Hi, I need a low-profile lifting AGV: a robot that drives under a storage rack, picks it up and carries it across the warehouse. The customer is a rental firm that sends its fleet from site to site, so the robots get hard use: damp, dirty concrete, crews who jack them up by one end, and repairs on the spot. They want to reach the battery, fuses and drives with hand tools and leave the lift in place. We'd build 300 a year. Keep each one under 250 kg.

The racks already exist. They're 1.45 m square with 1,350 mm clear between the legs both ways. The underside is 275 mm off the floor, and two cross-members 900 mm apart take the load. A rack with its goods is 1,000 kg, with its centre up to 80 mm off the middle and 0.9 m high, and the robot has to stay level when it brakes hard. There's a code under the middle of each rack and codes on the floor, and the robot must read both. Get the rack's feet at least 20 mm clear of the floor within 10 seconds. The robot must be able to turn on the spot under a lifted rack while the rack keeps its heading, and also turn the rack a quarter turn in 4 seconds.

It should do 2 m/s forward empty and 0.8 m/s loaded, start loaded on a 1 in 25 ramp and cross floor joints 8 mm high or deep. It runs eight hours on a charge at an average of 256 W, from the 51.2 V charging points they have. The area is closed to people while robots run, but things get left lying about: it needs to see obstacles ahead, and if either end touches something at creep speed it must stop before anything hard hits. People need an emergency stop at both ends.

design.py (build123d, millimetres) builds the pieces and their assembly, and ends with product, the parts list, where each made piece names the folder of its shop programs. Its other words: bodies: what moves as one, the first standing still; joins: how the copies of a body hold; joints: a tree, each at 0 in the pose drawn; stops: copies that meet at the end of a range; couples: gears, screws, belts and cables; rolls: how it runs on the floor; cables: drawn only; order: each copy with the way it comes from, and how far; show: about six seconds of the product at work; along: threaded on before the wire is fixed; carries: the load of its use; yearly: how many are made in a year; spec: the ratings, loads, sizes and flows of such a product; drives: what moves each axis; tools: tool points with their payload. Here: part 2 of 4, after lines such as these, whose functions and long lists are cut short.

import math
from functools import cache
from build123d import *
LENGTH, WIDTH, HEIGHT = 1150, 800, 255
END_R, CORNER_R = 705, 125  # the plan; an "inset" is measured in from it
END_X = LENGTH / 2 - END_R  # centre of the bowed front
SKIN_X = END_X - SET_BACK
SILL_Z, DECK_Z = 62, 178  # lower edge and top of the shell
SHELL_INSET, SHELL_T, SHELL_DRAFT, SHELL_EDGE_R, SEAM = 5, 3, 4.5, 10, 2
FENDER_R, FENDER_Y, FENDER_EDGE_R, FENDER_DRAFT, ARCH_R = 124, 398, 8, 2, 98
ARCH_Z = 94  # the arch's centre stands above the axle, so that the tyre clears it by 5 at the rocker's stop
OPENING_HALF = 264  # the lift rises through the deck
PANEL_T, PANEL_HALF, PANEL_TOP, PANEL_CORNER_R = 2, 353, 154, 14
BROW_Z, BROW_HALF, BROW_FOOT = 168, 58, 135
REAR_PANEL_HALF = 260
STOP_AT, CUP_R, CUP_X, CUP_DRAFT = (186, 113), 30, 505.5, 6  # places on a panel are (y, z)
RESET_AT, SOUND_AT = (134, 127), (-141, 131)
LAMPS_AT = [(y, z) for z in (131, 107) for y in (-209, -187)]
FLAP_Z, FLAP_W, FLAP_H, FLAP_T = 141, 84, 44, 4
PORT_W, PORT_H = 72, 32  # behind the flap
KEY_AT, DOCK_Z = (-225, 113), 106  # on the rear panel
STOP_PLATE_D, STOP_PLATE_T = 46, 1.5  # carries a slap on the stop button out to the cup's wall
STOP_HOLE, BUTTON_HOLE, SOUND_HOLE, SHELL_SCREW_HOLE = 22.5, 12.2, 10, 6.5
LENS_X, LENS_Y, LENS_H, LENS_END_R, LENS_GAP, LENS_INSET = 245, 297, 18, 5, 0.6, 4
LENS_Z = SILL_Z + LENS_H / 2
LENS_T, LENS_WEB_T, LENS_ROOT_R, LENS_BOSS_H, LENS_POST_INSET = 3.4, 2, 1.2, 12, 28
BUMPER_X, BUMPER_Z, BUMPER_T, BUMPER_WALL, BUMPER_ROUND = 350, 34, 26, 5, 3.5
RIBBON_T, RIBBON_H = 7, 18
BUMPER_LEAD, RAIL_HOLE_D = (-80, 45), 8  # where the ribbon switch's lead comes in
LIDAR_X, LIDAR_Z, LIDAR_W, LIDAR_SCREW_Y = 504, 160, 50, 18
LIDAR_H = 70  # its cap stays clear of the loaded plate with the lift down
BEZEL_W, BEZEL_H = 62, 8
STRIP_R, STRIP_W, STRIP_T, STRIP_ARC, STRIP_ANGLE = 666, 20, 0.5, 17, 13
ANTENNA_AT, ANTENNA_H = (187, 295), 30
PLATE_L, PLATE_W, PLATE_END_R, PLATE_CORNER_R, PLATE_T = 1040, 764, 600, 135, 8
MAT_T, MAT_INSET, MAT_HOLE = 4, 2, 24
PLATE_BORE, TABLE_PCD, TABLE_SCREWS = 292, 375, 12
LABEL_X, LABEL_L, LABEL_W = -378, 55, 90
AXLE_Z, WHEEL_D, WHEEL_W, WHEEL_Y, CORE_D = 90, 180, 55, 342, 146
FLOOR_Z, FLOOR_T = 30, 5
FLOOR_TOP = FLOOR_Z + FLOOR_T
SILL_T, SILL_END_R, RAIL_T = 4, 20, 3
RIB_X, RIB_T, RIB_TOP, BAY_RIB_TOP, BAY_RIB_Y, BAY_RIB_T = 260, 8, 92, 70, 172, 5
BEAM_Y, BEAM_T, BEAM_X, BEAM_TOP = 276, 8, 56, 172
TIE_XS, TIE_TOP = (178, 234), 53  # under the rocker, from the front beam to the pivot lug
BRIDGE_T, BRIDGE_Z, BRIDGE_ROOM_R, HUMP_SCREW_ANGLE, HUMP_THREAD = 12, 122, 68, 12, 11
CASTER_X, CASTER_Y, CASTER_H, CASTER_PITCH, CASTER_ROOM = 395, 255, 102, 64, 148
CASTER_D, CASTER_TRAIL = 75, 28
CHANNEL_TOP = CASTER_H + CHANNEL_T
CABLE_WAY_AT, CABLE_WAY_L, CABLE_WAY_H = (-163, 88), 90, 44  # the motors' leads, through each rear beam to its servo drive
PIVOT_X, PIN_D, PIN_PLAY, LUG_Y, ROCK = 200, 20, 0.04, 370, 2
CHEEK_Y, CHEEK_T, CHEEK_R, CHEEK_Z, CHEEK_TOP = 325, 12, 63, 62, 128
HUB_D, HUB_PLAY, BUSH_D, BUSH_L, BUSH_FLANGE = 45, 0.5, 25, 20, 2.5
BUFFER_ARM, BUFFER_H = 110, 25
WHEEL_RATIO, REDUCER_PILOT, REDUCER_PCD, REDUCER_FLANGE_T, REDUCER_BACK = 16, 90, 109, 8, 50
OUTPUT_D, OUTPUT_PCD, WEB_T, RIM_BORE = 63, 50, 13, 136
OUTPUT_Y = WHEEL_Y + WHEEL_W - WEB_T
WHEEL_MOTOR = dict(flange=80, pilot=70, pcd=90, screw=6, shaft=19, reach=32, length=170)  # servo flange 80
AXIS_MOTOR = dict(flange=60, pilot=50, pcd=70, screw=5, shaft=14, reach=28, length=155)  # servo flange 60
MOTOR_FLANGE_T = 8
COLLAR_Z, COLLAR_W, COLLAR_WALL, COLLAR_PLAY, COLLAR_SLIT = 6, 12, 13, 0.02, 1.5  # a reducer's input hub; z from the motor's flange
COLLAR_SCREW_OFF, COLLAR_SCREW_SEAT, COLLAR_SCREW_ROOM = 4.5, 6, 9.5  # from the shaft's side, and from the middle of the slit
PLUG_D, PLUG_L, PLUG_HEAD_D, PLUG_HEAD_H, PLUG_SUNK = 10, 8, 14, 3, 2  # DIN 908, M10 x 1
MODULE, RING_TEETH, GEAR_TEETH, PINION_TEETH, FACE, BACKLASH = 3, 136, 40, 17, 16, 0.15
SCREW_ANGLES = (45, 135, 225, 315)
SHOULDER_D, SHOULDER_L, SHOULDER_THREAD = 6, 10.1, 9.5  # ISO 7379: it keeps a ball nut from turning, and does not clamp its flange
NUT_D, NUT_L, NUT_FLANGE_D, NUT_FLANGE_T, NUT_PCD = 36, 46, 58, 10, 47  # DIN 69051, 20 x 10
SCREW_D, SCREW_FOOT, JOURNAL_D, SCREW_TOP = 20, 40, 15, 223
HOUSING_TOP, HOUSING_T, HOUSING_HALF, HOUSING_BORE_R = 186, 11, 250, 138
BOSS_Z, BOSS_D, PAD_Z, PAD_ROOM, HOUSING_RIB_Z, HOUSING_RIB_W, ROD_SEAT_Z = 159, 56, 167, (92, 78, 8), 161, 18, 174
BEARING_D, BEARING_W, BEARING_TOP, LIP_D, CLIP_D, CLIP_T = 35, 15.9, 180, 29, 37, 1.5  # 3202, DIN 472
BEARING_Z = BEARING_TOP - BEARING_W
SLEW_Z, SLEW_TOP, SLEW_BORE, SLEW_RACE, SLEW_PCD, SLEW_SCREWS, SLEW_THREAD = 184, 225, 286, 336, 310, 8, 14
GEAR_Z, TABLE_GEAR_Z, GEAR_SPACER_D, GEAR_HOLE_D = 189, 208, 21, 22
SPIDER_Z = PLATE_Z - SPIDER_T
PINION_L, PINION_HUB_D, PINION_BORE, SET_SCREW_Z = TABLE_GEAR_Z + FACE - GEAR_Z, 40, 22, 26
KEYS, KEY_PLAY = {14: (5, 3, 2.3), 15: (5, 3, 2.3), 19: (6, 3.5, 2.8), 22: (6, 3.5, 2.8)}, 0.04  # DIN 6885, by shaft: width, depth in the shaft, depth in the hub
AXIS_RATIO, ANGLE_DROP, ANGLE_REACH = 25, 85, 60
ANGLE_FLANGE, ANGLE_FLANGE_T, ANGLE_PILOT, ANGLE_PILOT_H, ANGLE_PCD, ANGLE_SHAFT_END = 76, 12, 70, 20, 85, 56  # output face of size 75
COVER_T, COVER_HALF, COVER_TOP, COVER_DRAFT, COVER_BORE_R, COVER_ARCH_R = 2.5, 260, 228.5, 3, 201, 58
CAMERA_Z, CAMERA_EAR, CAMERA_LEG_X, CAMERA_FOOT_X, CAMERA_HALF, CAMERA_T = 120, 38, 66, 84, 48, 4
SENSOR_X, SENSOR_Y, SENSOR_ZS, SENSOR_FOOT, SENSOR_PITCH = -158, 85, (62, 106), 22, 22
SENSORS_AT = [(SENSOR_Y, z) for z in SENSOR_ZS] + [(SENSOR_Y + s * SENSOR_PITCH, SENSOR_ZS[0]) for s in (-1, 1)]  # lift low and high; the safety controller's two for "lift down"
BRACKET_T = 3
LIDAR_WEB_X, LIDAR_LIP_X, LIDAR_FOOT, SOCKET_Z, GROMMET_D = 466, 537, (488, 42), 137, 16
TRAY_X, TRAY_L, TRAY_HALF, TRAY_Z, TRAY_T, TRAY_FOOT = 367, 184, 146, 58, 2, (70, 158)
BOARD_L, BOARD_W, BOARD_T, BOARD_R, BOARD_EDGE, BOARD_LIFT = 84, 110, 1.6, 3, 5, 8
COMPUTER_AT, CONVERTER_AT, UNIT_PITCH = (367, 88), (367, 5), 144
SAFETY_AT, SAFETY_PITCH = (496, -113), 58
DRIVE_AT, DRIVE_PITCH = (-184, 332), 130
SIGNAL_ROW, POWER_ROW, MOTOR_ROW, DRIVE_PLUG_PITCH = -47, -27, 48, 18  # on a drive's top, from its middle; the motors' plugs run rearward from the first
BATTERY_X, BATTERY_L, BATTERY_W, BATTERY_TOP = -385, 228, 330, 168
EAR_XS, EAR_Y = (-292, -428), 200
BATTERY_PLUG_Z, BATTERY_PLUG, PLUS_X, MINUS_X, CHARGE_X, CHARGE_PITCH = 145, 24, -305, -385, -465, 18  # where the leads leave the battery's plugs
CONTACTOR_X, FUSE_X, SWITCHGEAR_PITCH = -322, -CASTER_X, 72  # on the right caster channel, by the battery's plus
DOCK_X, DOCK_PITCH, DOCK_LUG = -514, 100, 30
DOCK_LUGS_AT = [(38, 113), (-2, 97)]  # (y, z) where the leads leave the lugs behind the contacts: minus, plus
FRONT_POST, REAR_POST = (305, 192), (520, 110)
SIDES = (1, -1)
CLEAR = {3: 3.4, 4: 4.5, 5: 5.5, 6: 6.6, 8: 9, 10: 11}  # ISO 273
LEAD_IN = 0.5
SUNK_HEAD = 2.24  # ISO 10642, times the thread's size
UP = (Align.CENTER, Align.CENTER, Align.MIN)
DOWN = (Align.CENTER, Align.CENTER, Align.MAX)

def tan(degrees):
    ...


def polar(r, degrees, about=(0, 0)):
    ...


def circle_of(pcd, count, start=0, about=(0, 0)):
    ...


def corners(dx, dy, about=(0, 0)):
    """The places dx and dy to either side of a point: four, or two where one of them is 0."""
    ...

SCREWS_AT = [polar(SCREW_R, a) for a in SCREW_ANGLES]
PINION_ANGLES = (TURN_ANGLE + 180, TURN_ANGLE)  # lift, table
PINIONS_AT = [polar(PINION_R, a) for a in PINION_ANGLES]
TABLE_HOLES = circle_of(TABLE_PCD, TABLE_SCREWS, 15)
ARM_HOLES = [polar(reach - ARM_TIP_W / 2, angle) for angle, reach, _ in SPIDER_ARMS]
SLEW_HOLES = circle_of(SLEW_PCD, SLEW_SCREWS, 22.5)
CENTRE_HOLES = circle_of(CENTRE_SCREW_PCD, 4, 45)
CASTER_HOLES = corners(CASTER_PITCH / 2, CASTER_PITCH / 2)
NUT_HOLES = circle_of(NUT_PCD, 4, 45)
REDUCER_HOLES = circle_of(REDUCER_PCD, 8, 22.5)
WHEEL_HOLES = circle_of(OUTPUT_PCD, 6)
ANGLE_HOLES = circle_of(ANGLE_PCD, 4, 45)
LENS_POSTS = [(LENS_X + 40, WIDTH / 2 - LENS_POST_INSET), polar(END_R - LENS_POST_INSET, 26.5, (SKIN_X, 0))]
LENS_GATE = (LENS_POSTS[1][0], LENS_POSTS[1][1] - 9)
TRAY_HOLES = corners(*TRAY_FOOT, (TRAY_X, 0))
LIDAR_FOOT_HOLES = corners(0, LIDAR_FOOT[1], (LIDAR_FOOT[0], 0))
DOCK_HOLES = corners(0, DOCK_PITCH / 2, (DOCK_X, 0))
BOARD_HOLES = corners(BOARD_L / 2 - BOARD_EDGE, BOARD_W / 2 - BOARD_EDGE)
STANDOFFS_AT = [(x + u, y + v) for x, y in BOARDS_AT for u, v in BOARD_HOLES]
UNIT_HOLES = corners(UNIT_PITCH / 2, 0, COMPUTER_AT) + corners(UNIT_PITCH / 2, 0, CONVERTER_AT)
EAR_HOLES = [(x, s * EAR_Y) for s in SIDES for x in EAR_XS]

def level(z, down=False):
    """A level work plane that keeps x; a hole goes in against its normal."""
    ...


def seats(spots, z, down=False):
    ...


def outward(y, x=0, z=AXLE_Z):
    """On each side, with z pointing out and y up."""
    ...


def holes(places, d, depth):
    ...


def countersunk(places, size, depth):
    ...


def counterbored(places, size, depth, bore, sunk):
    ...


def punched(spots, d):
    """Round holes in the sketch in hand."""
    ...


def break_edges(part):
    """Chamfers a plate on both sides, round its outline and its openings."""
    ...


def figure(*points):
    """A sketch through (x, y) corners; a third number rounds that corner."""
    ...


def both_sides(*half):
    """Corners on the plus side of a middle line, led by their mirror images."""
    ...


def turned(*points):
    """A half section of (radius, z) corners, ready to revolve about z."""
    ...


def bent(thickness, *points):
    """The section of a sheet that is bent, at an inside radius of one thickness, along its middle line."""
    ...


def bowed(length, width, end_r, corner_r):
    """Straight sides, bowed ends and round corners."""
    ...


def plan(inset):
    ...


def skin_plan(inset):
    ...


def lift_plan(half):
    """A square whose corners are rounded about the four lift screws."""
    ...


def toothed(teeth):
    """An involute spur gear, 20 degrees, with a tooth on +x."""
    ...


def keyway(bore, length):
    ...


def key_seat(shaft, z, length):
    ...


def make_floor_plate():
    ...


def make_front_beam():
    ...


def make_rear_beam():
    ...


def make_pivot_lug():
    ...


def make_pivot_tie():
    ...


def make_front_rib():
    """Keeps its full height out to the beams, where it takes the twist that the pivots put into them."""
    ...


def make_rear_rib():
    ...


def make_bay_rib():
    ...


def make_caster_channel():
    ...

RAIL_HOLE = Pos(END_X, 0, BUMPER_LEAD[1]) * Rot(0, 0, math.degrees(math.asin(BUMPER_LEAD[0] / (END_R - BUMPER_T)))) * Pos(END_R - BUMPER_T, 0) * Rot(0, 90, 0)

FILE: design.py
def make_load_plate():
    with BuildPart() as part:
        with BuildSketch():
            add(bowed(PLATE_L, PLATE_W, PLATE_END_R, PLATE_CORNER_R))
            Circle(PLATE_BORE / 2, mode=Mode.SUBTRACT)
        extrude(amount=PLATE_T)
        break_edges(part)
        countersunk(seats(TABLE_HOLES, PLATE_T), 8, PLATE_T)
        countersunk(seats(ARM_HOLES, PLATE_T), 6, PLATE_T)  # under the mat
    return part.part


def make_mat():
    with BuildPart() as part:
        with BuildSketch():
            add(bowed(PLATE_L - 2 * MAT_INSET, PLATE_W - 2 * MAT_INSET, PLATE_END_R - MAT_INSET, PLATE_CORNER_R - MAT_INSET))
            Circle(PLATE_BORE / 2 + 1, mode=Mode.SUBTRACT)
            punched(TABLE_HOLES, MAT_HOLE)
            with Locations((LABEL_X, 0)):
                RectangleRounded(LABEL_L, LABEL_W, 2, mode=Mode.SUBTRACT)
        extrude(amount=MAT_T)
    return part.part


def make_label_window():
    with BuildPart() as part:
        with BuildSketch():
            RectangleRounded(LABEL_L - 1.5, LABEL_W - 1.5, 2)
        extrude(amount=1)
    return part.part


# ================================================================ shells and panels
def wall_inset(depth, z):
    """The inset, at height z, of a face that lies depth under the shell's side."""
    return SHELL_INSET + depth / math.cos(math.radians(SHELL_DRAFT)) + (z - SILL_Z) * tan(SHELL_DRAFT)


@cache
def hull(depth, bottom=SILL_Z):
    with BuildPart() as part:
        extrude(level(bottom) * skin_plan(wall_inset(depth, bottom)), DECK_Z - depth - bottom, taper=SHELL_DRAFT)
        fillet(part.edges().group_by(Axis.Z)[-1], SHELL_EDGE_R - depth)
    return part.part


@cache
def fender(depth, bottom=SILL_Z):
    """The hump that runs across over both wheels, and its faces round them."""
    r = FENDER_R - depth
    x, z = polar(r, 3, (0, AXLE_Z))
    foot = x + (z - bottom) * tan(3)
    with BuildPart() as part:
        with BuildSketch(Plane.XZ):
            with BuildLine():
                Polyline((-x, z), (-foot, bottom), (foot, bottom), (x, z))
                ThreePointArc((x, z), (0, AXLE_Z + r), (-x, z))
            make_face()
        extrude(amount=WIDTH / 2 + 5, both=True)
        for s in SIDES:
            split(bisect_by=Plane((0, s * (FENDER_Y - depth), SILL_Z), z_dir=(0, s, tan(FENDER_DRAFT))), keep=Keep.BOTTOM)
        fillet([e for e in part.edges() if abs(e.center().Y) > WHEEL_Y and e.center().Z > bottom + 1], FENDER_EDGE_R - depth)
    return part.part


def on_panel(y, z, depth=-PANEL_T):
    """The place on a panel's face (or depth under the shell's), with its z axis pointing out."""
    r = END_R - wall_inset(depth, z)
    x = math.sqrt(r * r - y * y)
    return Plane((SKIN_X + x, y, z), x_dir=(-y, x, 0), z_dir=(x / r, y / r, tan(SHELL_DRAFT))).location


def from_front(sketch):
    """A sketch in (y, z), standing ahead of the robot."""
    return Plane.YZ.offset(LENGTH / 2 + 10) * sketch


def window(y, z, w, h, r=8):
    with BuildSketch() as sketch:
        with Locations((y, z)):
            RectangleRounded(w, h, r)
    return sketch.sketch


def arch():
    with BuildSketch() as sketch:
        with Locations((0, ARCH_Z)):
            Circle(ARCH_R)
            Rectangle(2 * ARCH_R, ARCH_Z - FLOOR_Z, align=(Align.CENTER, Align.MAX))
    return sketch.sketch


def lens_outline(start, grown=0, open_below=0):
    """A corner light seen square on, from where it starts out past the corner."""
    r, top, low = LENS_END_R + grown, SILL_Z + LENS_H + grown, SILL_Z - grown - open_below
    return figure((start - grown, low, r), (LENGTH, low), (LENGTH, top), (start - grown, top, r))


@cache
def lens_notch():
    with BuildPart() as part:
        extrude(Plane.XZ * lens_outline(LENS_X, LENS_GAP, 20), WIDTH, both=True)
        extrude(Plane.YZ * lens_outline(LENS_Y, LENS_GAP + 0.001, 20), LENGTH, both=True, mode=Mode.INTERSECT)
        mirror(about=Plane.XZ)
    return part.part


HUMP_SCREWS = [Pos(0, s * (BEAM_Y + BEAM_T + BRIDGE_T / 2), AXLE_Z) * Rot(0, HUMP_SCREW_ANGLE, 0) * Pos(0, 0, FENDER_R) for s in SIDES]
CUP_WINDOW = (*STOP_AT, 2 * CUP_R + 10, 2 * CUP_R + 10, CUP_R + 4.9)
FRONT_WINDOWS = [CUP_WINDOW, (RESET_AT[0] - 3, RESET_AT[1], 32, 30), (-178, 119, 112, 54), (0, FLAP_Z, PORT_W + 6, PORT_H + 6, 6)]
LIDAR_WINDOW = (LIDAR_X, 0, LIDAR_W + 4, LIDAR_W + 4, 6)
REAR_WINDOWS = [CUP_WINDOW, (KEY_AT[0] + 3, KEY_AT[1], 52, 46), (0, DOCK_Z, 136, 42)]


def half_shell(windows, post):
    with BuildPart() as part:
        add([hull(0), fender(0)])
        add([hull(SHELL_T, SILL_Z - 2), fender(SHELL_T, SILL_Z - 2)], mode=Mode.SUBTRACT)
        split(bisect_by=Plane.YZ.offset(SEAM / 2))
        extrude(level(DECK_Z - 10) * lift_plan(OPENING_HALF), 60, mode=Mode.SUBTRACT)
        for s in SIDES:
            extrude(Plane.XZ.offset(-s * LUG_Y) * arch(), 40, dir=(0, s, 0), mode=Mode.SUBTRACT)
        add(lens_notch(), mode=Mode.SUBTRACT)
        for sizes in windows:
            extrude(from_front(window(*sizes)), -90, mode=Mode.SUBTRACT)  # behind the panel
        holes([p * Pos(0, 0, 1) for p in HUMP_SCREWS] + seats(corners(0, post[1], (post[0], 0)), DECK_Z), SHELL_SCREW_HOLE, 6)  # under the plate, but for the rear posts' two, just past its end
    return part.part


def make_front_shell():
    with BuildPart() as part:
        add(half_shell(FRONT_WINDOWS, FRONT_POST))
        extrude(level(DECK_Z) * window(*LIDAR_WINDOW), -SHELL_T, mode=Mode.SUBTRACT)
    return part.part


def make_rear_shell():
    """Built facing forward, like the front shell."""
    with BuildPart() as part:
        add(half_shell(REAR_WINDOWS, REAR_POST))
        holes(seats(corners(0, ANTENNA_AT[1], (ANTENNA_AT[0], 0)), DECK_Z), SHELL_SCREW_HOLE, SHELL_T)
    return part.part


@cache
def panel_form(wall):
    """The solid under a panel's face, or under a wall beneath it, with the stop button's cup."""
    depth, floor = wall - PANEL_T, CUP_X - wall
    with BuildPart() as part:
        extrude(level(SILL_Z - 20) * skin_plan(wall_inset(depth, SILL_Z - 20)), DECK_Z - SILL_Z + 40, taper=SHELL_DRAFT)
        r = CUP_R - (on_panel(*STOP_AT).position.X - floor) * tan(CUP_DRAFT) + wall
        cup = Plane.YZ.offset(floor).location * Pos(*STOP_AT)
        with Locations(cup):
            Cone(r, r + 60 * tan(CUP_DRAFT), 60, align=UP, mode=Mode.SUBTRACT)
        cone = min(part.faces().filter_by(GeomType.CONE), key=lambda f: f.area)
        seam = lambda e: e.geom_type == GeomType.LINE
        fillet([e for e in cone.edges() if not seam(e) and e.center().X > CUP_X + 3], 3 - wall)
        fillet([e for e in part.edges().filter_by(GeomType.CIRCLE) if abs(e.center().X - floor) < 0.01], 3 + wall)
    return part.part


def panel(outline):
    with BuildPart() as part:
        add(panel_form(0))
        add(panel_form(PANEL_T), mode=Mode.SUBTRACT)
        extrude(from_front(outline), -LENGTH / 4, mode=Mode.INTERSECT)
        holes([Plane.YZ.offset(CUP_X).location * Pos(*STOP_AT)], STOP_HOLE, PANEL_T)
    return part.part


def front_panel_outline():
    low, top = LENS_Y - LENS_GAP, SILL_Z + LENS_H + LENS_GAP
    half = [(low, SILL_Z), (low, top, LENS_END_R + LENS_GAP), (PANEL_HALF, top), (PANEL_HALF, PANEL_TOP, PANEL_CORNER_R), (BROW_FOOT, PANEL_TOP, 40), (BROW_HALF, BROW_Z, 40)]
    return figure(*both_sides(*half))


def rear_panel_outline():
    return figure((REAR_PANEL_HALF, SILL_Z), (REAR_PANEL_HALF, PANEL_TOP, PANEL_CORNER_R), (-REAR_PANEL_HALF, PANEL_TOP, PANEL_CORNER_R), (-REAR_PANEL_HALF, SILL_Z))


PORT = (0, FLAP_Z, PORT_W, PORT_H, 4)
DOCK_PORT = (0, DOCK_Z, 128, 34, 6)


def make_front_panel():
    with BuildPart() as part:
        add(panel(front_panel_outline()))
        extrude(from_front(window(*PORT)), -40, mode=Mode.SUBTRACT)
        holes([on_panel(*at) * Pos(0, 0, 1) for at in LAMPS_AT + [RESET_AT]], BUTTON_HOLE, 5)
        holes([on_panel(*SOUND_AT) * Pos(0, 0, 1)], SOUND_HOLE, 5)
    return part.part


def make_rear_panel():
    """Second stop button, key switch and the way to the charging contacts"""
    with BuildPart() as part:
        add(panel(rear_panel_outline()))
        extrude(from_front(window(*DOCK_PORT)), -40, mode=Mode.SUBTRACT)
        holes([on_panel(*KEY_AT) * Pos(0, 0, 1)], STOP_HOLE, 5)
    return part.part


def make_stop_button_plate():
    with BuildPart() as part:
        with BuildSketch():
            Circle(STOP_PLATE_D / 2)
            Circle(STOP_HOLE / 2, mode=Mode.SUBTRACT)
        extrude(amount=STOP_PLATE_T)
    return part.part


FLAP_BACK = -PANEL_T - 0.3


def make_service_flap():
    """A rubber cover over the service socket. Two lips reach through the port and catch behind the panel, and two ribs fill its height"""
    with BuildPart() as part:
        extrude(from_front(window(0, FLAP_Z, FLAP_W, FLAP_H, 5)), -40)
        add(hull(-PANEL_T - FLAP_T), mode=Mode.INTERSECT)
        fillet(max(part.faces().filter_by(GeomType.CONE), key=lambda f: f.area).edges(), 2.5)
        add(hull(FLAP_BACK), mode=Mode.SUBTRACT)
        edge, half = PORT_W / 2 - 0.1, PORT_H / 2 - 4
        back = Plane((on_panel(PORT_W / 2, FLAP_Z, 0).position.X - 0.15, 0, FLAP_Z), x_dir=(1, 0, tan(SHELL_DRAFT)), z_dir=(-tan(SHELL_DRAFT), 0, 1))
        lip = [(4, edge), (0, edge), (0, edge + 0.8), (-0.8, edge + 0.8), (-3.5, edge - 0.6), (-3.5, edge - 2.2), (4, edge - 2.4)]
        for s in SIDES:
            extrude(back * figure(*[(x, s * y) for x, y in lip]), half + 1, both=True)
        with BuildPart(mode=Mode.SUBTRACT):
            extrude(from_front(window(0, FLAP_Z, FLAP_W, FLAP_H, 5)), -40)
            extrude(from_front(window(0, FLAP_Z, FLAP_W, 2 * half, 1)), -40, mode=Mode.SUBTRACT)
            add(hull(FLAP_BACK), mode=Mode.INTERSECT)
        with BuildPart():
            for s in SIDES:
                extrude(from_front(window(0, FLAP_Z + s * (PORT_H / 2 - 1.25), PORT_W - 16, 2.5, 0.8)), -40)
            add(hull(FLAP_BACK - 1), mode=Mode.INTERSECT)
            add(hull(0.5), mode=Mode.SUBTRACT)
    return part.part


def make_lidar_bezel():
    with BuildPart() as part:
        with BuildSketch():
            RectangleRounded(BEZEL_W, BEZEL_W, 9)
        extrude(amount=BEZEL_H)
        fillet(part.edges().group_by(Axis.Z)[-1], 3)
        with BuildSketch():
            RectangleRounded(LIDAR_W + 1.5, LIDAR_W + 1.5, 5.5)
        extrude(amount=BEZEL_H, mode=Mode.SUBTRACT)
    return part.part


def make_warning_strip():
    with BuildPart() as part:
        with BuildSketch() as sketch:
            Circle(STRIP_R + STRIP_W / 2)
            Circle(STRIP_R - STRIP_W / 2, mode=Mode.SUBTRACT)
            add(figure((0, 0), polar(LENGTH, -STRIP_ARC / 2), polar(LENGTH, STRIP_ARC / 2)), mode=Mode.INTERSECT)
            fillet(sketch.vertices().filter_by(lambda v: abs(v.Y) > 1), 2)
        extrude(amount=STRIP_T)
    return part.part


def lens_half():
    """The upper half of a corner lens, standing on its parting: crowned face, web and two bosses, rounded where they meet."""
    with BuildPart() as face:
        extrude(skin_plan(LENS_INSET), LENS_H / 2, taper=6)
        fillet(face.edges().group_by(Axis.Z)[-1], 1.5)
        extrude(skin_plan(LENS_INSET + LENS_T), LENS_H / 2, taper=-1.5, mode=Mode.SUBTRACT)
        tall = lambda start: Pos(0, -LENS_Z) * figure((start, LENS_Z - 1), (LENGTH, LENS_Z - 1), (LENGTH, LENS_Z + LENS_H / 2 + 0.3), (start + 0.4, LENS_Z + LENS_H / 2 + 0.3, LENS_END_R + 1))
        extrude(Plane.XZ * tall(LENS_X), WIDTH, both=True, mode=Mode.INTERSECT)
        extrude(Plane.YZ * tall(LENS_Y), LENGTH, both=True, mode=Mode.INTERSECT)
    with BuildPart() as part:
        with BuildSketch():
            add(skin_plan(LENS_INSET + LENS_T / 2))
            add(skin_plan(LENS_POST_INSET - 4), mode=Mode.SUBTRACT)
            add(figure((LENS_X + 4, LENS_Y + 4), (LENGTH, LENS_Y + 4), (LENGTH, WIDTH), (LENS_X + 4, WIDTH)), mode=Mode.INTERSECT)
            with Locations(*LENS_POSTS):
                Circle(8)
            with Locations(LENS_GATE):
                Rectangle(8, 8, align=(Align.CENTER, Align.MIN))  # takes the gate
        extrude(amount=LENS_WEB_T / 2)
        add(face.part)
        with Locations(*LENS_POSTS):
            Cone(4.6, 4.4, LENS_BOSS_H / 2, align=UP)
        web = min(part.faces().filter_by(Plane.XY), key=lambda f: abs(f.center().Z - LENS_WEB_T / 2))
        walls = part.faces().filter_by(lambda f: f.bounding_box().max.Z > LENS_WEB_T)
        fillet([e for e in web.edges() if e in walls.edges()], LENS_ROOT_R)
        with Locations(*LENS_POSTS):
            Cone(2.3, 2.4, LENS_BOSS_H / 2, align=UP, mode=Mode.SUBTRACT)
    return part.part


def make_corner_lens():
    """The same above and below, so that one moulding serves all four corners."""
    with BuildPart() as part:
        add(lens_half())
        mirror(about=Plane.XY)
    return part.part


BUMPER_TOP = SILL_Z - 0.5
CHANNEL_DEPTH = BUMPER_TOP - BUMPER_WALL - BUMPER_Z


def bumper_channel():
    """As wide as the ribbon switch at its mouth and narrower above, so that the foam lies on both its faces."""
    with BuildPart() as part:
        extrude(level(BUMPER_Z) * plan(BUMPER_WALL), CHANNEL_DEPTH, taper=1)
        extrude(level(BUMPER_Z) * plan(BUMPER_WALL + RIBBON_T), CHANNEL_DEPTH, taper=-1, mode=Mode.SUBTRACT)
        split(bisect_by=Plane.YZ.offset(BUMPER_X + BUMPER_WALL + 0.5))
    return part.part


def lead_notch():
    y, z = BUMPER_LEAD
    with BuildPart() as part:
        notch = Pos(y, 0) * figure(*both_sides((6, z + 6.5), (7.5, BUMPER_Z)))
        back = END_X + math.sqrt((END_R - BUMPER_T) ** 2 - y**2)
        extrude(Plane.YZ.offset(back - 4) * notch, BUMPER_T - BUMPER_WALL - RIBBON_T + 6, dir=(1, 0, 0))
        split(bisect_by=Plane((back - 3, y, BUMPER_Z), z_dir=(1, 0, -tan(5))))
    return part.part


def make_bumper():
    """Skinned polyurethane foam. The ribbon switch closes in the first 2 of its stroke; the foam behind it gives the rest."""
    with BuildPart() as part:
        extrude(level(BUMPER_Z) * plan(0), BUMPER_TOP - BUMPER_Z, taper=1)
        fillet(part.edges().group_by(Axis.Z)[-1], 4)
        fillet(part.edges().group_by(Axis.Z)[0], BUMPER_ROUND)
        extrude(level(BUMPER_Z) * plan(BUMPER_T), BUMPER_TOP - BUMPER_Z, mode=Mode.SUBTRACT)
        split(bisect_by=Plane.YZ.offset(BUMPER_X + 0.5))
        add(bumper_channel(), mode=Mode.SUBTRACT)  # holds the ribbon switch
        add(lead_notch(), mode=Mode.SUBTRACT)
    return part.part


# ================================================================ carriers of the electrics
def lidar_line():
    web, lip, low, high = LIDAR_WEB_X + BRACKET_T / 2, LIDAR_LIP_X - BRACKET_T / 2, FLOOR_TOP + BRACKET_T / 2, LIDAR_Z - BRACKET_T / 2
    return [(LIDAR_FOOT[0] + 9, low), (web, low), (web, high), (lip, high), (lip, SOCKET_Z - 18)]


def make_lidar_bracket():
    t = BRACKET_T
    with BuildPart() as part:
        extrude(Plane.XZ * bent(t, *lidar_line()), LIDAR_FOOT[1] + 12, both=True)
        holes(seats(LIDAR_FOOT_HOLES, FLOOR_TOP + t), CLEAR[5], t)
        holes(seats(LIDAR_FOOT_HOLES, LIDAR_Z), 12, t)  # for the driver
        holes(seats(corners(0, LIDAR_SCREW_Y, (LIDAR_X, 0)), LIDAR_Z), CLEAR[4], t)
        holes([Pos(LIDAR_LIP_X, 0, SOCKET_Z) * Rot(0, 90, 0)], BUTTON_HOLE, t)
        holes([Pos(LIDAR_WEB_X + t, 0, SOCKET_Z) * Rot(0, 90, 0)], GROMMET_D, t)  # cable way
    return part.part


TRAY_LINE = both_sides((TRAY_HALF - TRAY_T / 2, TRAY_Z - TRAY_T / 2), (TRAY_HALF - TRAY_T / 2, FLOOR_TOP + TRAY_T / 2), (TRAY_FOOT[1] + 8, FLOOR_TOP + TRAY_T / 2))


def make_electronics_tray():
    with BuildPart() as part:
        extrude(Plane.YZ.offset(TRAY_X) * bent(TRAY_T, *TRAY_LINE), TRAY_L / 2, both=True)
        holes(seats(TRAY_HOLES, FLOOR_TOP + TRAY_T), CLEAR[5], TRAY_T)
        holes(seats(STANDOFFS_AT, TRAY_Z), 4.2, TRAY_T)
        holes(seats(UNIT_HOLES, TRAY_Z), 5.4, TRAY_T)
    return part.part


def make_control_board():
    with BuildPart() as part:
        with BuildSketch():
            RectangleRounded(BOARD_L, BOARD_W, BOARD_R)
            punched(BOARD_HOLES, 3.2)
        extrude(amount=BOARD_T)
    return part.part


make_stop_board = make_control_board  # the same outline and holes


# ================================================================ bought: fasteners
# Screws into metal are set with medium thread locker, but for those that clamp ABS or PC, which it would crack.
def socket(across, top, depth):
    with BuildSketch(level(top - depth)) as sketch:
        RegularPolygon(across / 2, 6, major_radius=False)
    return sketch.sketch


def shank(d, length):
    lead = min(0.12 * d, 0.6)
    return [(0, -length), (d / 2 - lead, -length), (d / 2, lead - length)]


def make_cap_screw(d, length):
    head, key = {3: (5.5, 2.5), 4: (7, 3), 5: (8.5, 4), 6: (10, 5), 8: (13, 6)}[d]
    with BuildPart() as part:
        revolve(turned(*shank(d, length), (d / 2, 0), (head / 2, 0), (head / 2, 0.9 * d), (0.45 * head, d), (0, d)))
        extrude(socket(key, d, 0.55 * d), d, mode=Mode.SUBTRACT)
    return part.part


def make_button_screw(d, length):
    head, high, key = 1.9 * d, 0.55 * d, {3: 2, 4: 2.5, 5: 3}[d]
    with BuildPart() as part:
        revolve(turned(*shank(d, length), (d / 2, 0), (head / 2, 0), (head / 2, 0.15 * high), (0.42 * head, 0.55 * high), (0.22 * head, high), (0, high)))
        extrude(socket(key, high, 0.6 * high), d, mode=Mode.SUBTRACT)
    return part.part


def make_sunk_screw(d, length):
    head = SUNK_HEAD * d
    with BuildPart() as part:
        revolve(turned(*shank(d, length), (d / 2, (d - head) / 2), (head / 2, 0), (0, 0)))
        extrude(socket({3: 2, 5: 3, 6: 4, 8: 5}[d], 0, 0.44 * d), d, mode=Mode.SUBTRACT)
    return part.part


def make_shoulder_screw():
    """Its shoulder stands on z = 0."""
    r, top = SHOULDER_D / 2, SHOULDER_L + 4.5
    with BuildPart() as part:
        revolve(turned(*shank(5, SHOULDER_THREAD), (2.5, 0), (r, 0), (r, SHOULDER_L), (5, SHOULDER_L), (5, top - 0.5), (4.5, top), (0, top)))
        extrude(socket(3, top, 2.5), 3, mode=Mode.SUBTRACT)
    return part.part


def make_set_screw(d, length):
    with BuildPart() as part:
        revolve(turned(*shank(d, length), (d / 2, 0), (0, 0)))
        extrude(socket(d / 2, 0, 2.3), d, mode=Mode.SUBTRACT)
    return part.part


def make_nut(d, across, high, collar=0):
    with BuildPart() as part:
        extrude(socket(across, 0, 0), high)
        if collar:
            Cylinder(0.45 * across, high + collar, align=UP)
        Cylinder(d / 2, high + collar, align=UP, mode=Mode.SUBTRACT)
    return part.part


def make_ring(bore, outside, high):
    with BuildPart() as part:
        Cylinder(outside / 2, high, align=UP)
        Cylinder(bore / 2, high, align=UP, mode=Mode.SUBTRACT)
    return part.part


def make_dowel(d, length):
    with BuildPart() as part:
        Cylinder(d / 2, length, align=UP)
        chamfer(part.edges().filter_by(GeomType.CIRCLE), 0.8)
    return part.part


STUD_L, SPACER_THREAD = 6, 14


def make_spacer(d, length):
    with BuildPart() as part:
        extrude(socket(d + 3, 0, 0), length)
        Cylinder(d / 2, STUD_L, align=DOWN)
        holes(seats([(0, 0)], length), d, SPACER_THREAD)
    return part.part


def make_clinch_nut():
    with BuildPart() as part:
        revolve(turned((2, -0.9), (2.7, -0.9), (2.7, 0), (3.95, 0), (3.95, 2), (2, 2)))
    return part.part


def make_key(shaft, length):
    with BuildPart() as part:
        extrude(key_seat(shaft, 0, length), KEYS[shaft][0])
    return part.part


def make_circlip():
    with BuildPart() as part:
        add(make_ring(CLIP_D - 6.8, CLIP_D, CLIP_T))
        Box(CLIP_D, 7, 2 * CLIP_T, align=(Align.MIN, Align.CENTER, Align.CENTER), mode=Mode.SUBTRACT)
    return part.part


def make_pivot_bush():
    with BuildPart() as part:
        revolve(turned((PIN_D / 2, BUSH_FLANGE), (15, BUSH_FLANGE), (15, 0), (BUSH_D / 2, 0), (BUSH_D / 2, BUSH_FLANGE - BUSH_L), (PIN_D / 2, BUSH_FLANGE - BUSH_L)))
    return part.part


def make_rocker_buffer():
    with BuildPart() as part:
        Cylinder(10, BUFFER_H, align=UP)
        Cylinder(3, STUD_L, align=DOWN)
    return part.part


# ================================================================ bought: motors, reducers, screws, bearings, casters
def make_motor(flange, pilot, pcd, screw, shaft, reach, length):
    """Flange face on z = 0; stator, brake and encoder cap behind it; two keyed sockets toward +x."""
    r = flange / 2 - 1
    with BuildPart() as part:
        with BuildSketch():
            RectangleRounded(flange, flange, flange / 10)
            punched(circle_of(pcd, 4, 45), CLEAR[screw])
        extrude(amount=-MOTOR_FLANGE_T)
        brake, cap = -0.6 * length, -0.84 * length
        revolve(turned((0, 3), (pilot / 2, 3), (pilot / 2, -1), (r, -1), (r, brake), (r - 1, brake), (r - 1, cap), (r - 4, cap), (r - 4, -length, 4), (0, -length)))
        for z, size in ((brake - 18, 22), (cap - 11, 16)):
            with Locations((r + 2, 0, z)):
                Box(24, size, size)
        revolve(turned((0, 3), (shaft / 2 + 0.05, 3), (shaft / 2 + 0.05, -14), (r / 2 + 0.5, -14), (r / 2 + 0.5, brake + 10), (0, brake + 10)), mode=Mode.SUBTRACT)
    return part.part


def make_motor_shaft(flange, shaft, reach, length, **_):
    r, end = (flange / 2 - 1) / 2, -0.6 * length + 10.2
    with BuildPart() as part:
        revolve(turned((0, reach), (shaft / 2 - 1, reach), (shaft / 2, reach - 1), (shaft / 2, -14.2), (r, -14.2), (r, end), (0, end)))
        with Locations((shaft / 2, 0, reach / 2 + 3)):
            Box(4, KEYS[shaft][0], reach - 10)
    return part.part


def collar_line(shaft, y):
    """A place on the collar screw's axis, y from the slit, with z toward the screw's head."""
    return Pos(-shaft / 2 - COLLAR_SCREW_OFF, y, COLLAR_Z + COLLAR_W / 2) * Rot(-90, 0, 0)


def collar_screw(shaft, **_):
    return collar_line(shaft, COLLAR_SCREW_SEAT)


def plug_seat(flange, shaft, **_):
    return collar_line(shaft, flange / 2 - PLUG_SUNK)

def make_reducer_input(length, shaft, reach, **_):
    """The sun shaft and its hub. The motor's keyed shaft slides in by hand, and one screw draws the slit collar shut on it. z = 0 is the motor's flange face."""
    bore, hub, collar, top = (shaft + COLLAR_PLAY) / 2, shaft / 2 + 6, shaft / 2 + COLLAR_WALL, COLLAR_Z + COLLAR_W
    with BuildPart() as part:
        revolve(turned(
            (bore, COLLAR_Z + LEAD_IN), (bore + LEAD_IN, COLLAR_Z), (collar, COLLAR_Z), (collar, top), (hub, top), (hub, reach + 5),
            (6, reach + 5), (6, length), (0, length), (0, reach + 1), (bore, reach + 1)))
        keyway(shaft, reach)
        Box(collar, COLLAR_SLIT, top, align=(Align.MAX, Align.CENTER, Align.MIN), mode=Mode.SUBTRACT)
        with Locations((0, 0, top)):  # frees the collar's two jaws from the hub
            Box(collar, 2 * collar, COLLAR_SLIT, align=(Align.MAX, Align.CENTER, Align.MIN), mode=Mode.SUBTRACT)
        counterbored([collar_line(shaft, collar)], 5, collar, COLLAR_SCREW_ROOM, collar - COLLAR_SCREW_SEAT)
        holes([collar_line(shaft, 0)], 5, collar)
    return part.part


def make_screw_plug():
    with BuildPart() as part:
        revolve(turned(*shank(PLUG_D, PLUG_L), (PLUG_D / 2, 0), (PLUG_HEAD_D / 2, 0), (PLUG_HEAD_D / 2, PLUG_HEAD_H), (0, PLUG_HEAD_H)))
        extrude(socket(5, PLUG_HEAD_H, 5), 5, mode=Mode.SUBTRACT)
    return part.part


def motor_adapter(flange, pilot, pcd, screw, shaft, reach, **_):
    """A reducer's square back, and the room that is cut out of it for the motor's pilot, the input hub and the key that tightens its collar."""
    hub, collar, top = shaft / 2 + 6.05, shaft / 2 + COLLAR_WALL + 1, COLLAR_Z + COLLAR_W + COLLAR_SLIT
    with BuildPart() as block:
        with BuildSketch():
            RectangleRounded(flange, flange, flange / 10)
        extrude(amount=20)
        holes(seats(circle_of(pcd, 4, 45), 0, down=True), screw, 15)
    with BuildPart() as room:
        revolve(turned((0, 0), (pilot / 2, 0), (pilot / 2, 4), (collar, 4), (collar, top), (hub, top), (hub, reach + 5.2), (6.05, reach + 5.2), (6.05, 64), (0, 64)))
        with Locations(plug_seat(flange, shaft)):
            Cylinder(PLUG_D / 2, flange / 2 - PLUG_SUNK, align=DOWN)
            Cylinder(PLUG_HEAD_D / 2 + 0.5, PLUG_SUNK, align=UP)
    return block.part, room.part


OUTPUT_REACH = OUTPUT_Y - CHEEK_Y


def make_wheel_reducer():
    """z = 0 is the face that is bolted to the rocker."""
    block, room = (Pos(0, 0, -REDUCER_BACK) * p for p in motor_adapter(**WHEEL_MOTOR))
    r, nose = REDUCER_PILOT / 2, OUTPUT_REACH - 8
    with BuildPart() as part:
        revolve(turned((0, 20 - REDUCER_BACK), (r - 1, 20 - REDUCER_BACK), (r - 1, -REDUCER_FLANGE_T), (59, -REDUCER_FLANGE_T), (59, 0), (r, 0), (r, CHEEK_T + 2), (r - 1, CHEEK_T + 3), (r - 1, nose), (0, nose)))
        add(block)
        add(room, mode=Mode.SUBTRACT)
        revolve(turned((0, 4), (36.05, 4), (36.05, nose - 8), (OUTPUT_D / 2 + 0.05, nose - 8), (OUTPUT_D / 2 + 0.05, nose), (0, nose)), mode=Mode.SUBTRACT)
        holes(seats(REDUCER_HOLES, 0), CLEAR[5], REDUCER_FLANGE_T)
    return part.part


def make_wheel_reducer_output():
    with BuildPart() as part:
        revolve(turned((0, 16), (6.3, 16), (6.3, 4.1), (36, 4.1), (36, OUTPUT_REACH - 16.1), (OUTPUT_D / 2, OUTPUT_REACH - 16.1), (OUTPUT_D / 2, OUTPUT_REACH), (0, OUTPUT_REACH)))
        holes(seats(WHEEL_HOLES, OUTPUT_REACH), 6, 13)
    return part.part


ANGLE_MOTOR = Pos(0, ANGLE_REACH, -ANGLE_DROP) * Rot(90, 0, 180)  # the motor's flange, on the angle reducer; the plug faces down
PINION_KEY_Z, PINION_KEY_L = (GEAR_Z - PAD_Z + ANGLE_SHAFT_END) / 2, 28


def make_angle_reducer():
    """z = 0 is the face under the housing; the motor lies along +y."""
    block, room = (ANGLE_MOTOR * p for p in motor_adapter(**AXIS_MOTOR))
    half, pilot = AXIS_MOTOR["flange"] / 2, ANGLE_PILOT / 2
    with BuildPart() as part:
        revolve(turned((0, ANGLE_PILOT_H), (pilot, ANGLE_PILOT_H), (pilot, half + 10 - ANGLE_DROP), (half, half - ANGLE_DROP), (half, -ANGLE_DROP), (0, -ANGLE_DROP)))
        with BuildSketch():
            RectangleRounded(ANGLE_FLANGE, ANGLE_FLANGE, 8)
        extrude(amount=-ANGLE_FLANGE_T)
        with BuildSketch(Plane.XZ.offset(half)):
            with Locations((0, -ANGLE_DROP)):
                RectangleRounded(2 * half, 2 * half, half / 5)
        extrude(amount=20 - half - ANGLE_REACH)
        add(block)
        add(room, mode=Mode.SUBTRACT)
        revolve(turned((0, ANGLE_PILOT_H), (15.05, ANGLE_PILOT_H), (15.05, 12), (26.05, 12), (26.05, -40), (8.55, -40), (8.55, -ANGLE_DROP - 14), (0, -ANGLE_DROP - 14)), mode=Mode.SUBTRACT)
        holes(seats(ANGLE_HOLES, 0), 6, ANGLE_FLANGE_T)
    return part.part


def make_angle_reducer_output():
    r, top = PINION_BORE / 2, ANGLE_SHAFT_END
    with BuildPart() as part:
        revolve(turned((0, top), (r - 0.5, top), (r, top - 0.5), (r, GEAR_Z - PAD_Z), (15, GEAR_Z - PAD_Z), (15, 11.9), (26, 11.9), (26, -39.9), (8.5, -39.9), (8.5, -ANGLE_DROP - 13), (0, -ANGLE_DROP - 13)))
        extrude(key_seat(PINION_BORE, PINION_KEY_Z, PINION_KEY_L), r, mode=Mode.SUBTRACT)
    return part.part


GEAR_KEY_Z, GEAR_KEY_L = GEAR_Z + FACE / 2, 14


def make_ball_screw():
    r, journal, neck = SCREW_D / 2, JOURNAL_D / 2, GEAR_Z + FACE - 0.5
    with BuildPart() as part:
        revolve(turned((0, SCREW_FOOT), (r - 1, SCREW_FOOT), (r, SCREW_FOOT + 1), (r, BEARING_Z), (journal, BEARING_Z), (journal, neck - 0.5), (journal - 0.5, neck), (6, neck), (6, SCREW_TOP - 1), (5, SCREW_TOP), (0, SCREW_TOP)))
        extrude(key_seat(JOURNAL_D, GEAR_KEY_Z, GEAR_KEY_L), journal, mode=Mode.SUBTRACT)
    return part.part


def make_ball_nut():
    bore, foot = SCREW_D / 2 + 0.03, NUT_FLANGE_T - NUT_L
    with BuildPart() as part:
        revolve(turned((bore, foot), (NUT_D / 2, foot), (NUT_D / 2, 0), (NUT_FLANGE_D / 2, 0), (NUT_FLANGE_D / 2, NUT_FLANGE_T), (bore, NUT_FLANGE_T)))
        holes(seats(NUT_HOLES, NUT_FLANGE_T), CLEAR[6], NUT_FLANGE_T)
    return part.part


def race(r, z, half=3):
    """The vee where two rings of a bearing lock into each other, from below upward."""
    return [(r, z - half), (r + half, z), (r, z + half)]


def make_bearing_inner():
    with BuildPart() as part:
        revolve(turned((JOURNAL_D / 2, 0), (10.8, 0), *race(10.8, BEARING_W / 2), (10.8, BEARING_W), (JOURNAL_D / 2, BEARING_W)))
    return part.part


def make_bearing_outer():
    with BuildPart() as part:
        revolve(turned((BEARING_D / 2, 0), (14, 0), (14, 0.4), (10.85, 0.4), *race(10.85, BEARING_W / 2), (10.85, BEARING_W - 0.4), (14, BEARING_W - 0.4), (14, BEARING_W), (BEARING_D / 2, BEARING_W)))
    return part.part


def make_slewing_inner_ring():
    r = SLEW_RACE / 2
    with BuildPart() as part:
        revolve(turned((SLEW_BORE / 2, SLEW_Z), (r, SLEW_Z), *race(r, GEAR_Z + FACE / 2, 5), *race(r, TABLE_GEAR_Z + FACE / 2, 5), (r, SLEW_TOP), (SLEW_BORE / 2, SLEW_TOP)))
        counterbored(seats(SLEW_HOLES, SLEW_TOP), 8, SLEW_TOP - SLEW_Z, 14, 13)
        holes(seats(CENTRE_HOLES, SLEW_TOP), 4, 10)
    return part.part


def toothed_ring(z, top):
    r = SLEW_RACE / 2 + 0.05
    with BuildPart() as part:
        extrude(level(z) * toothed(RING_TEETH), FACE)
        with Locations((0, 0, z)):
            Cylinder(COVER_BORE_R - 3, top - z, align=UP)
        revolve(turned((0, z), (r, z), *race(r, z + FACE / 2, 5), (r, top), (0, top)), mode=Mode.SUBTRACT)
    return part.part


def make_timing_ring():
    return toothed_ring(GEAR_Z, TABLE_GEAR_Z - 1)


def make_table_ring():
    with BuildPart() as part:
        add(toothed_ring(TABLE_GEAR_Z, SPIDER_Z))
        holes(seats(TABLE_HOLES, SPIDER_Z), 8, 16)
    return part.part


def make_caster_top():
    with BuildPart() as part:
        with BuildSketch(level(CASTER_H)):
            RectangleRounded(86, 86, 8)
            punched(CASTER_HOLES, 8)
        extrude(amount=-8)
        revolve(turned((0, CASTER_H - 8), (24, CASTER_H - 8), *race(24, CASTER_H - 14)[::-1], (24, CASTER_H - 19), (0, CASTER_H - 19)))
    return part.part


CASTER_AXLE = Pos(-CASTER_TRAIL, 0, CASTER_D / 2) * Rot(90, 0, 0)


def make_caster_fork():
    with BuildPart() as part:
        revolve(turned((0, CASTER_H - 19.1), (24.05, CASTER_H - 19.1), *race(24.05, CASTER_H - 14), (24.05, CASTER_H - 8.5), (36, CASTER_H - 8.5), (36, CASTER_H - 25), (0, CASTER_H - 25)))
        extrude(Plane.XZ * figure((-33, CASTER_H - 24), (-CASTER_TRAIL - 16, 22, 12), (-CASTER_TRAIL + 12, 22, 12), (28, CASTER_H - 24)), 6, both=True)
        with Locations(CASTER_AXLE):
            Cylinder(6.05, 12, mode=Mode.SUBTRACT)
    return part.part


def make_caster_wheels():
    """The treads are crowned, so that they swivel on a small patch. Each wheel turns by itself on the axle"""
    r, inner, outer = CASTER_D / 2, 6.2, 31
    with BuildPart() as part:
        with BuildSketch(Plane.XZ):
            with BuildLine():
                Polyline((r - 4, outer), (r - 11, outer), (r - 12, outer - 3), (0, outer - 3), (0, 0), (6, 0), (6, inner), (r - 4, inner))
                ThreePointArc((r - 4, inner), (r, (inner + outer) / 2), (r - 4, outer))
            make_face()
        revolve()
        mirror(about=Plane.XY)
    return part.part


# ================================================================ bought: electrics
def make_case(length, width, height, pitch, screw, plugs=()):
    """A unit in a case, with an ear at each end. plugs: (x, y, z, length, width, height) of its sockets."""
    with BuildPart() as part:
        with BuildSketch():
            RectangleRounded(length, width, 4)
        extrude(amount=height)
        with BuildSketch():
            RectangleRounded(pitch + 2 * screw + 2, min(width, 30), 3)
            punched(corners(pitch / 2, 0), CLEAR[screw])
        extrude(amount=3)
        for *at, a, b, c in plugs:
            with Locations(tuple(at)):
                Box(a, b, c)
    return part.part


DRIVE_H, COMPUTER_H, CONVERTER_H, CONTACTOR_H, FUSE_H, CAMERA_H, SAFETY_H, CONNECTOR_H = 52, 48, 28, 44, 26, 38, 78, 26


DRIVE_PLUG, DRIVE_PLUG_H, MOTOR_PLUG_L, MOTOR_PLUG_H = 14, 12, 28, 20


def make_servo_drive():
    """Every lead has a keyed plug on its top, which pulls off upward: four for signals, four for the supply, and four angled ones for motors and encoders."""
    upright = [(x, (k - 1.5) * DRIVE_PLUG_PITCH, DRIVE_H + DRIVE_PLUG_H / 2, DRIVE_PLUG, DRIVE_PLUG, DRIVE_PLUG_H) for x in (SIGNAL_ROW, POWER_ROW) for k in range(4)]
    angled = [(MOTOR_ROW - k * DRIVE_PLUG_PITCH, 0, DRIVE_H + MOTOR_PLUG_H / 2, DRIVE_PLUG, MOTOR_PLUG_L, MOTOR_PLUG_H) for k in range(4)]
    return make_case(116, 76, DRIVE_H, DRIVE_PITCH, 5, upright + angled)


def make_computer():
    return make_case(128, 100, COMPUTER_H, UNIT_PITCH, 4, [(x, 0, COMPUTER_H + 2, 16, 80, 4) for x in (-48, 48)])


def make_converter():
    return make_case(128, 44, CONVERTER_H, UNIT_PITCH, 4, [(x, 0, CONVERTER_H + 3, 14, 30, 6) for x in (-52, 52)])


def make_safety_controller():
    return make_case(45, 108, SAFETY_H, SAFETY_PITCH, 5, [(x, 0, SAFETY_H + 3, 12, 96, 6) for x in (-12, 12)])


def make_shell_connector():
    """The housing on the chassis, with the hood of the rear shell's leads latched on it."""
    return make_case(56, 44, CONNECTOR_H, SWITCHGEAR_PITCH, 5, [(0, 0, CONNECTOR_H + 16, 44, 30, 32)])


def make_contactor():
    return make_case(54, 46, CONTACTOR_H, SWITCHGEAR_PITCH, 5, [(x, 0, CONTACTOR_H + 3, 12, 12, 6) for x in (-15, 15)])


def make_fuse():
    return make_case(56, 32, FUSE_H, SWITCHGEAR_PITCH, 5, [(x, 0, FUSE_H + 3, size, size, 6) for x, size in ((-18, 12), (0, 8), (18, 12))])


def make_camera():
    with BuildPart() as part:
        add(make_case(60, 60, CAMERA_H - 10, 2 * CAMERA_EAR, 4))
        revolve(turned((0, 0), (28, 0), (28, CAMERA_H - 4), (19, CAMERA_H - 4), (17, CAMERA_H - 9), (10, CAMERA_H - 9), (10, CAMERA_H), (0, CAMERA_H)))  # ring light and lens
    return part.part


def make_battery():
    """With its touch-proof plugs in their sockets. They lie high on its sides, where a hand reaches them from above."""
    side = (BATTERY_W + BATTERY_PLUG) / 2
    with BuildPart() as part:
        with BuildSketch(level(FLOOR_TOP + 2)):
            with Locations((BATTERY_X, 0)):
                RectangleRounded(BATTERY_L, BATTERY_W, 6)
        extrude(amount=BATTERY_TOP - FLOOR_TOP - 2)
        with BuildSketch(level(CHANNEL_TOP)):
            with Locations((sum(EAR_XS) / 2, 0)):
                RectangleRounded(EAR_XS[0] - EAR_XS[1] + 24, 2 * EAR_Y + 18, 4)
            punched(EAR_HOLES, CLEAR[6])
        extrude(amount=4)
        for x, y, length, high in (
            (PLUS_X, -side, 26, BATTERY_PLUG),  # plus, angled rearward
            (MINUS_X - 10, side, 50, BATTERY_PLUG),  # minus, CAN and the converter's minus
            (CHARGE_X, side, 60, 2 * CHARGE_PITCH),  # the two-pole charging plug
        ):
            with Locations((x, y, BATTERY_PLUG_Z)):
                Box(length, BATTERY_PLUG, high, align=(Align.MIN, Align.CENTER, Align.CENTER))
    return part.part


def make_dock_contacts():
    """Its two leads are bolted on at the bench, and end in the battery's charging plug."""
    with BuildPart() as part:
        extrude(Plane.XZ * figure((DOCK_X + 9, FLOOR_TOP), (DOCK_X + 9, FLOOR_TOP + 5), (DOCK_X - 9, FLOOR_TOP + 5), (DOCK_X - 9, DOCK_Z + 18), (DOCK_X - 26, DOCK_Z + 18), (DOCK_X - 26, FLOOR_TOP + 22), (DOCK_X - 17, FLOOR_TOP)), 62, both=True)
        with Locations(*[(DOCK_X - 27, s * 32, DOCK_Z) for s in SIDES]):
            Box(4, 44, 22)
        with Locations(*[(DOCK_X - 9, *at) for at in DOCK_LUGS_AT]):
            Box(12, DOCK_LUG, 12, align=(Align.MIN, Align.MAX, Align.CENTER))
        holes(seats(DOCK_HOLES, FLOOR_TOP + 5), CLEAR[5], 5)
    return part.part


def make_lidar():
    with BuildPart() as part:
        with BuildSketch():
            RectangleRounded(LIDAR_W, LIDAR_W, 5)
        extrude(amount=25)
        revolve(turned((0, 0), (20, 0), (20, 58), (21, 58), (21, 63, 2), (18, 64), (16.5, LIDAR_H, 2), (0, LIDAR_H)))
        holes(seats(corners(0, LIDAR_SCREW_Y), 0, down=True), 4, 8)
    return part.part


def make_button(thread, bezel, high, depth, face=0):
    """A panel part: its bezel bears on z = 0, its threaded body points to -z."""
    with BuildPart() as part:
        revolve(turned((0, -depth), (thread / 2, -depth), (thread / 2, 0), (bezel / 2, 0), (bezel / 2, high / 2), (bezel / 2 - 0.6, high), (thread / 2 - 1.5, high), (thread / 2 - 1.5, high + face), (0, high + face)))
    return part.part


STOP_DEPTH, BUTTON_DEPTH, KEY_DEPTH = 32, 22, 36
SEAL_T, SEAL_FITTED = 1, 0.8  # squeezed by a fifth


def make_stop_button():
    with BuildPart() as part:
        revolve(turned((0, -STOP_DEPTH), (11, -STOP_DEPTH), (11, 0), (14.5, 0), (14.5, 7), (10, 7), (10, 13), (19, 13), (19, 23, 4), (8, 25), (0, 25)))
    return part.part


def make_grommet(bore, hole, t):
    r = hole / 2
    with BuildPart() as part:
        revolve(turned((bore / 2, -2), (r + 2, -2), (r + 2, 0), (r, 0), (r, t), (r + 1, t), (r - 0.5, t + 2), (bore / 2, t + 2)))
    return part.part


def make_oval_grommet():
    with BuildPart() as part:
        for grown, z, high, taper in ((3, -2, 2, 0), (0, 0, BEAM_T, 0), (1, BEAM_T, 2, 35)):
            with BuildSketch(level(z)):
                SlotOverall(CABLE_WAY_L + 2 * grown, CABLE_WAY_H + 2 * grown)
            extrude(amount=high, taper=taper)
        with BuildSketch(level(-2)):
            SlotOverall(CABLE_WAY_L - 4, CABLE_WAY_H - 4)
        extrude(amount=BEAM_T + 4, mode=Mode.SUBTRACT)
    return part.part


def make_antenna():
    with BuildPart() as part:
        revolve(turned((0, -12), (3, -12), (3, 0), (4.5, 0), (4.5, 4), (2.5, 8), (2, ANTENNA_H, 1.5), (0, ANTENNA_H)))
    return part.part


SENSOR_L = 60


def make_proximity_switch():
    with BuildPart() as part:
        Cylinder(4, SENSOR_L, align=DOWN)
    return part.part


def make_sounder():
    with BuildPart() as part:
        Cylinder(11, 12, align=DOWN)
        holes(seats([(0, 0)], 0), 4, 3)
    return part.part


def make_light_strip():
    """The same above and below, like its lens."""
    with BuildPart() as part:
        with BuildSketch():
            add(skin_plan(12))
            add(skin_plan(20), mode=Mode.SUBTRACT)
            add(figure((LENS_X + 8, LENS_Y + 8), (LENGTH, LENS_Y + 8), (LENGTH, WIDTH), (LENS_X + 8, WIDTH)), mode=Mode.INTERSECT)
        extrude(amount=2, both=True)
    return part.part


def make_ribbon_switch():
    with BuildPart() as part:
        with BuildSketch(level(BUMPER_Z + CHANNEL_DEPTH)):
            add(plan(BUMPER_WALL))
            add(plan(BUMPER_WALL + RIBBON_T), mode=Mode.SUBTRACT)
            split(bisect_by=Plane.YZ.offset(BUMPER_X + 10))
        extrude(amount=-RIBBON_H)
    return part.part


# ================================================================ places
HALF_TURN = Rot(0, 0, 180)


def lengthwise(y, thickness, x=0, z=0):
    """An upright plate along x on each side, from y outward."""
    return [Pos(x, y + thickness, z) * Rot(90, 0, 0), Pos(x, -y, z) * Rot(90, 0, 0)]


def left_and_right(x, y, z, height):
    """A piece of one outline on the left, and turned over on the right."""
    return [Pos(x, y, z), Pos(x, -y, z + height) * FLIP]


def crosswise(x, y=0):
    return Plane((x, y, 0), x_dir=(0, 1, 0), z_dir=(1, 0, 0)).location


def each(places, inner):
    return [a * b for a in places for b in inner]


def put(piece, places):
    return [place * piece for place in places]


def motor_screws(sizes):
    return seats(circle_of(sizes["pcd"], 4, 45), -MOTOR_FLANGE_T, down=True)


FLIP = Rot(180, 0, 0)
WHEEL_INPUTS = outward(CHEEK_Y - REDUCER_BACK)
WHEEL_MOTORS = [p * turn for p, turn in zip(WHEEL_INPUTS, (Rot(), HALF_TURN))]  # sockets to the rear
CASTERS = seats(corners(CASTER_X, CASTER_Y), 0)
SCREWS = [Pos(x, y) * Rot(0, 0, a + 180 / GEAR_TEETH) for (x, y), a in zip(SCREWS_AT, SCREW_ANGLES)]
ANGLE_REDUCERS = [Pos(*PINIONS_AT[0], PAD_Z) * HALF_TURN, Pos(*PINIONS_AT[1], PAD_Z)]
AXIS_MOTORS = each(ANGLE_REDUCERS, [ANGLE_MOTOR])  # sockets inward
COLLAR_SCREWS = each(WHEEL_INPUTS, [collar_screw(**WHEEL_MOTOR)]) + each(AXIS_MOTORS, [collar_screw(**AXIS_MOTOR)])
REDUCER_PLUGS = each(WHEEL_INPUTS, [plug_seat(**WHEEL_MOTOR)]) + each(AXIS_MOTORS, [plug_seat(**AXIS_MOTOR)])
PINION_SHAFTS = [Pos(x, y, PAD_Z) * Rot(0, 0, a) for (x, y), a in zip(PINIONS_AT, PINION_ANGLES)]
PINIONS = [PINION_SHAFTS[0] * Pos(0, 0, GEAR_Z - PAD_Z), PINION_SHAFTS[1] * Pos(0, 0, GEAR_Z + PINION_L - PAD_Z) * FLIP]
CAMERAS = [Pos(0, 0, CAMERA_Z), Pos(0, 0, CAMERA_Z - CAMERA_T) * Rot(0, 0, 90) * FLIP]  # rack, floor
LENSES = [Pos(0, 0, LENS_Z) * turn for turn in (Rot(), FLIP, HALF_TURN * FLIP, HALF_TURN)]
ENDS = [Rot(), HALF_TURN]
STOP_CUPS = each(ENDS, [Plane.YZ.offset(CUP_X).location * Pos(*STOP_AT)])
STOP_BUTTONS = each(STOP_CUPS, [Pos(0, 0, STOP_PLATE_T)])
BUTTONS = [on_panel(*at) for at in LAMPS_AT + [RESET_AT]]
KEY_SWITCH = HALF_TURN * on_panel(*KEY_AT)
ON_SEAL = Pos(0, 0, SEAL_FITTED)
BEHIND_PANEL = Pos(0, 0, -PANEL_T - 0.06) * FLIP
SERVICE_SOCKET = Pos(LIDAR_LIP_X, 0, SOCKET_Z) * Rot(0, 90, 0)
ANTENNAS_AT = corners(0, ANTENNA_AT[1], (-ANTENNA_AT[0], 0))
LIFT_SENSORS = [Pos(SENSOR_X, *at) * Rot(0, -90, 0) for at in SENSORS_AT]
SENSOR_REACH = SENSOR_X - PINIONS_AT[0][0] - AXIS_MOTOR["flange"] / 2 - 2  # they look at the lift's reducer, 2 away
SWITCHGEAR = [Pos(x, y, CHANNEL_TOP) * Rot(0, 0, 90) for x, y in ((CONTACTOR_X, -CASTER_Y), (FUSE_X, -CASTER_Y), (CONTACTOR_X, CASTER_Y))]  # contactor, fuse, connector
RAIL_GROMMETS = each(ENDS, [RAIL_HOLE * Pos(0, 0, -RAIL_T)])
BOARD_Z = TRAY_Z + BOARD_LIFT
COVER_POST_H = COVER_TOP - COVER_T - HOUSING_TOP
LENS_POST_H = LENS_Z - LENS_BOSS_H / 2 - FLOOR_TOP
SHELL_POST_H = DECK_Z - SHELL_T - FLOOR_TOP
WHEEL_SUN, AXIS_SUN = REDUCER_BACK + 15, ANGLE_REACH - 9.5

if __name__ == "__main__":
    assembly = Compound(children=[
        Pos(0, 0, FLOOR_Z) * make_floor_plate(),  # Floor plate-1
        *put(make_front_beam(), lengthwise(BEAM_Y, BEAM_T)),  # Front beam
        *put(make_rear_beam(), lengthwise(BEAM_Y, BEAM_T)),  # Rear beam
        *put(make_pivot_lug(), lengthwise(LUG_Y, BEAM_T, PIVOT_X, AXLE_Z)),  # Pivot lug
        *put(make_pivot_tie(), [crosswise(x) for x in TIE_XS] + [HALF_TURN * crosswise(-x - RIB_T) for x in TIE_XS]),  # Pivot tie
        crosswise(RIB_X) * make_front_rib(),  # Front rib-1
        crosswise(-RIB_X - RIB_T) * make_rear_rib(),  # Rear rib-1
        *put(make_bay_rib(), lengthwise(BAY_RIB_Y, BAY_RIB_T)),  # Bay rib
        *put(make_caster_channel(), seats(corners(0, CASTER_Y), 0)),  # Caster channel
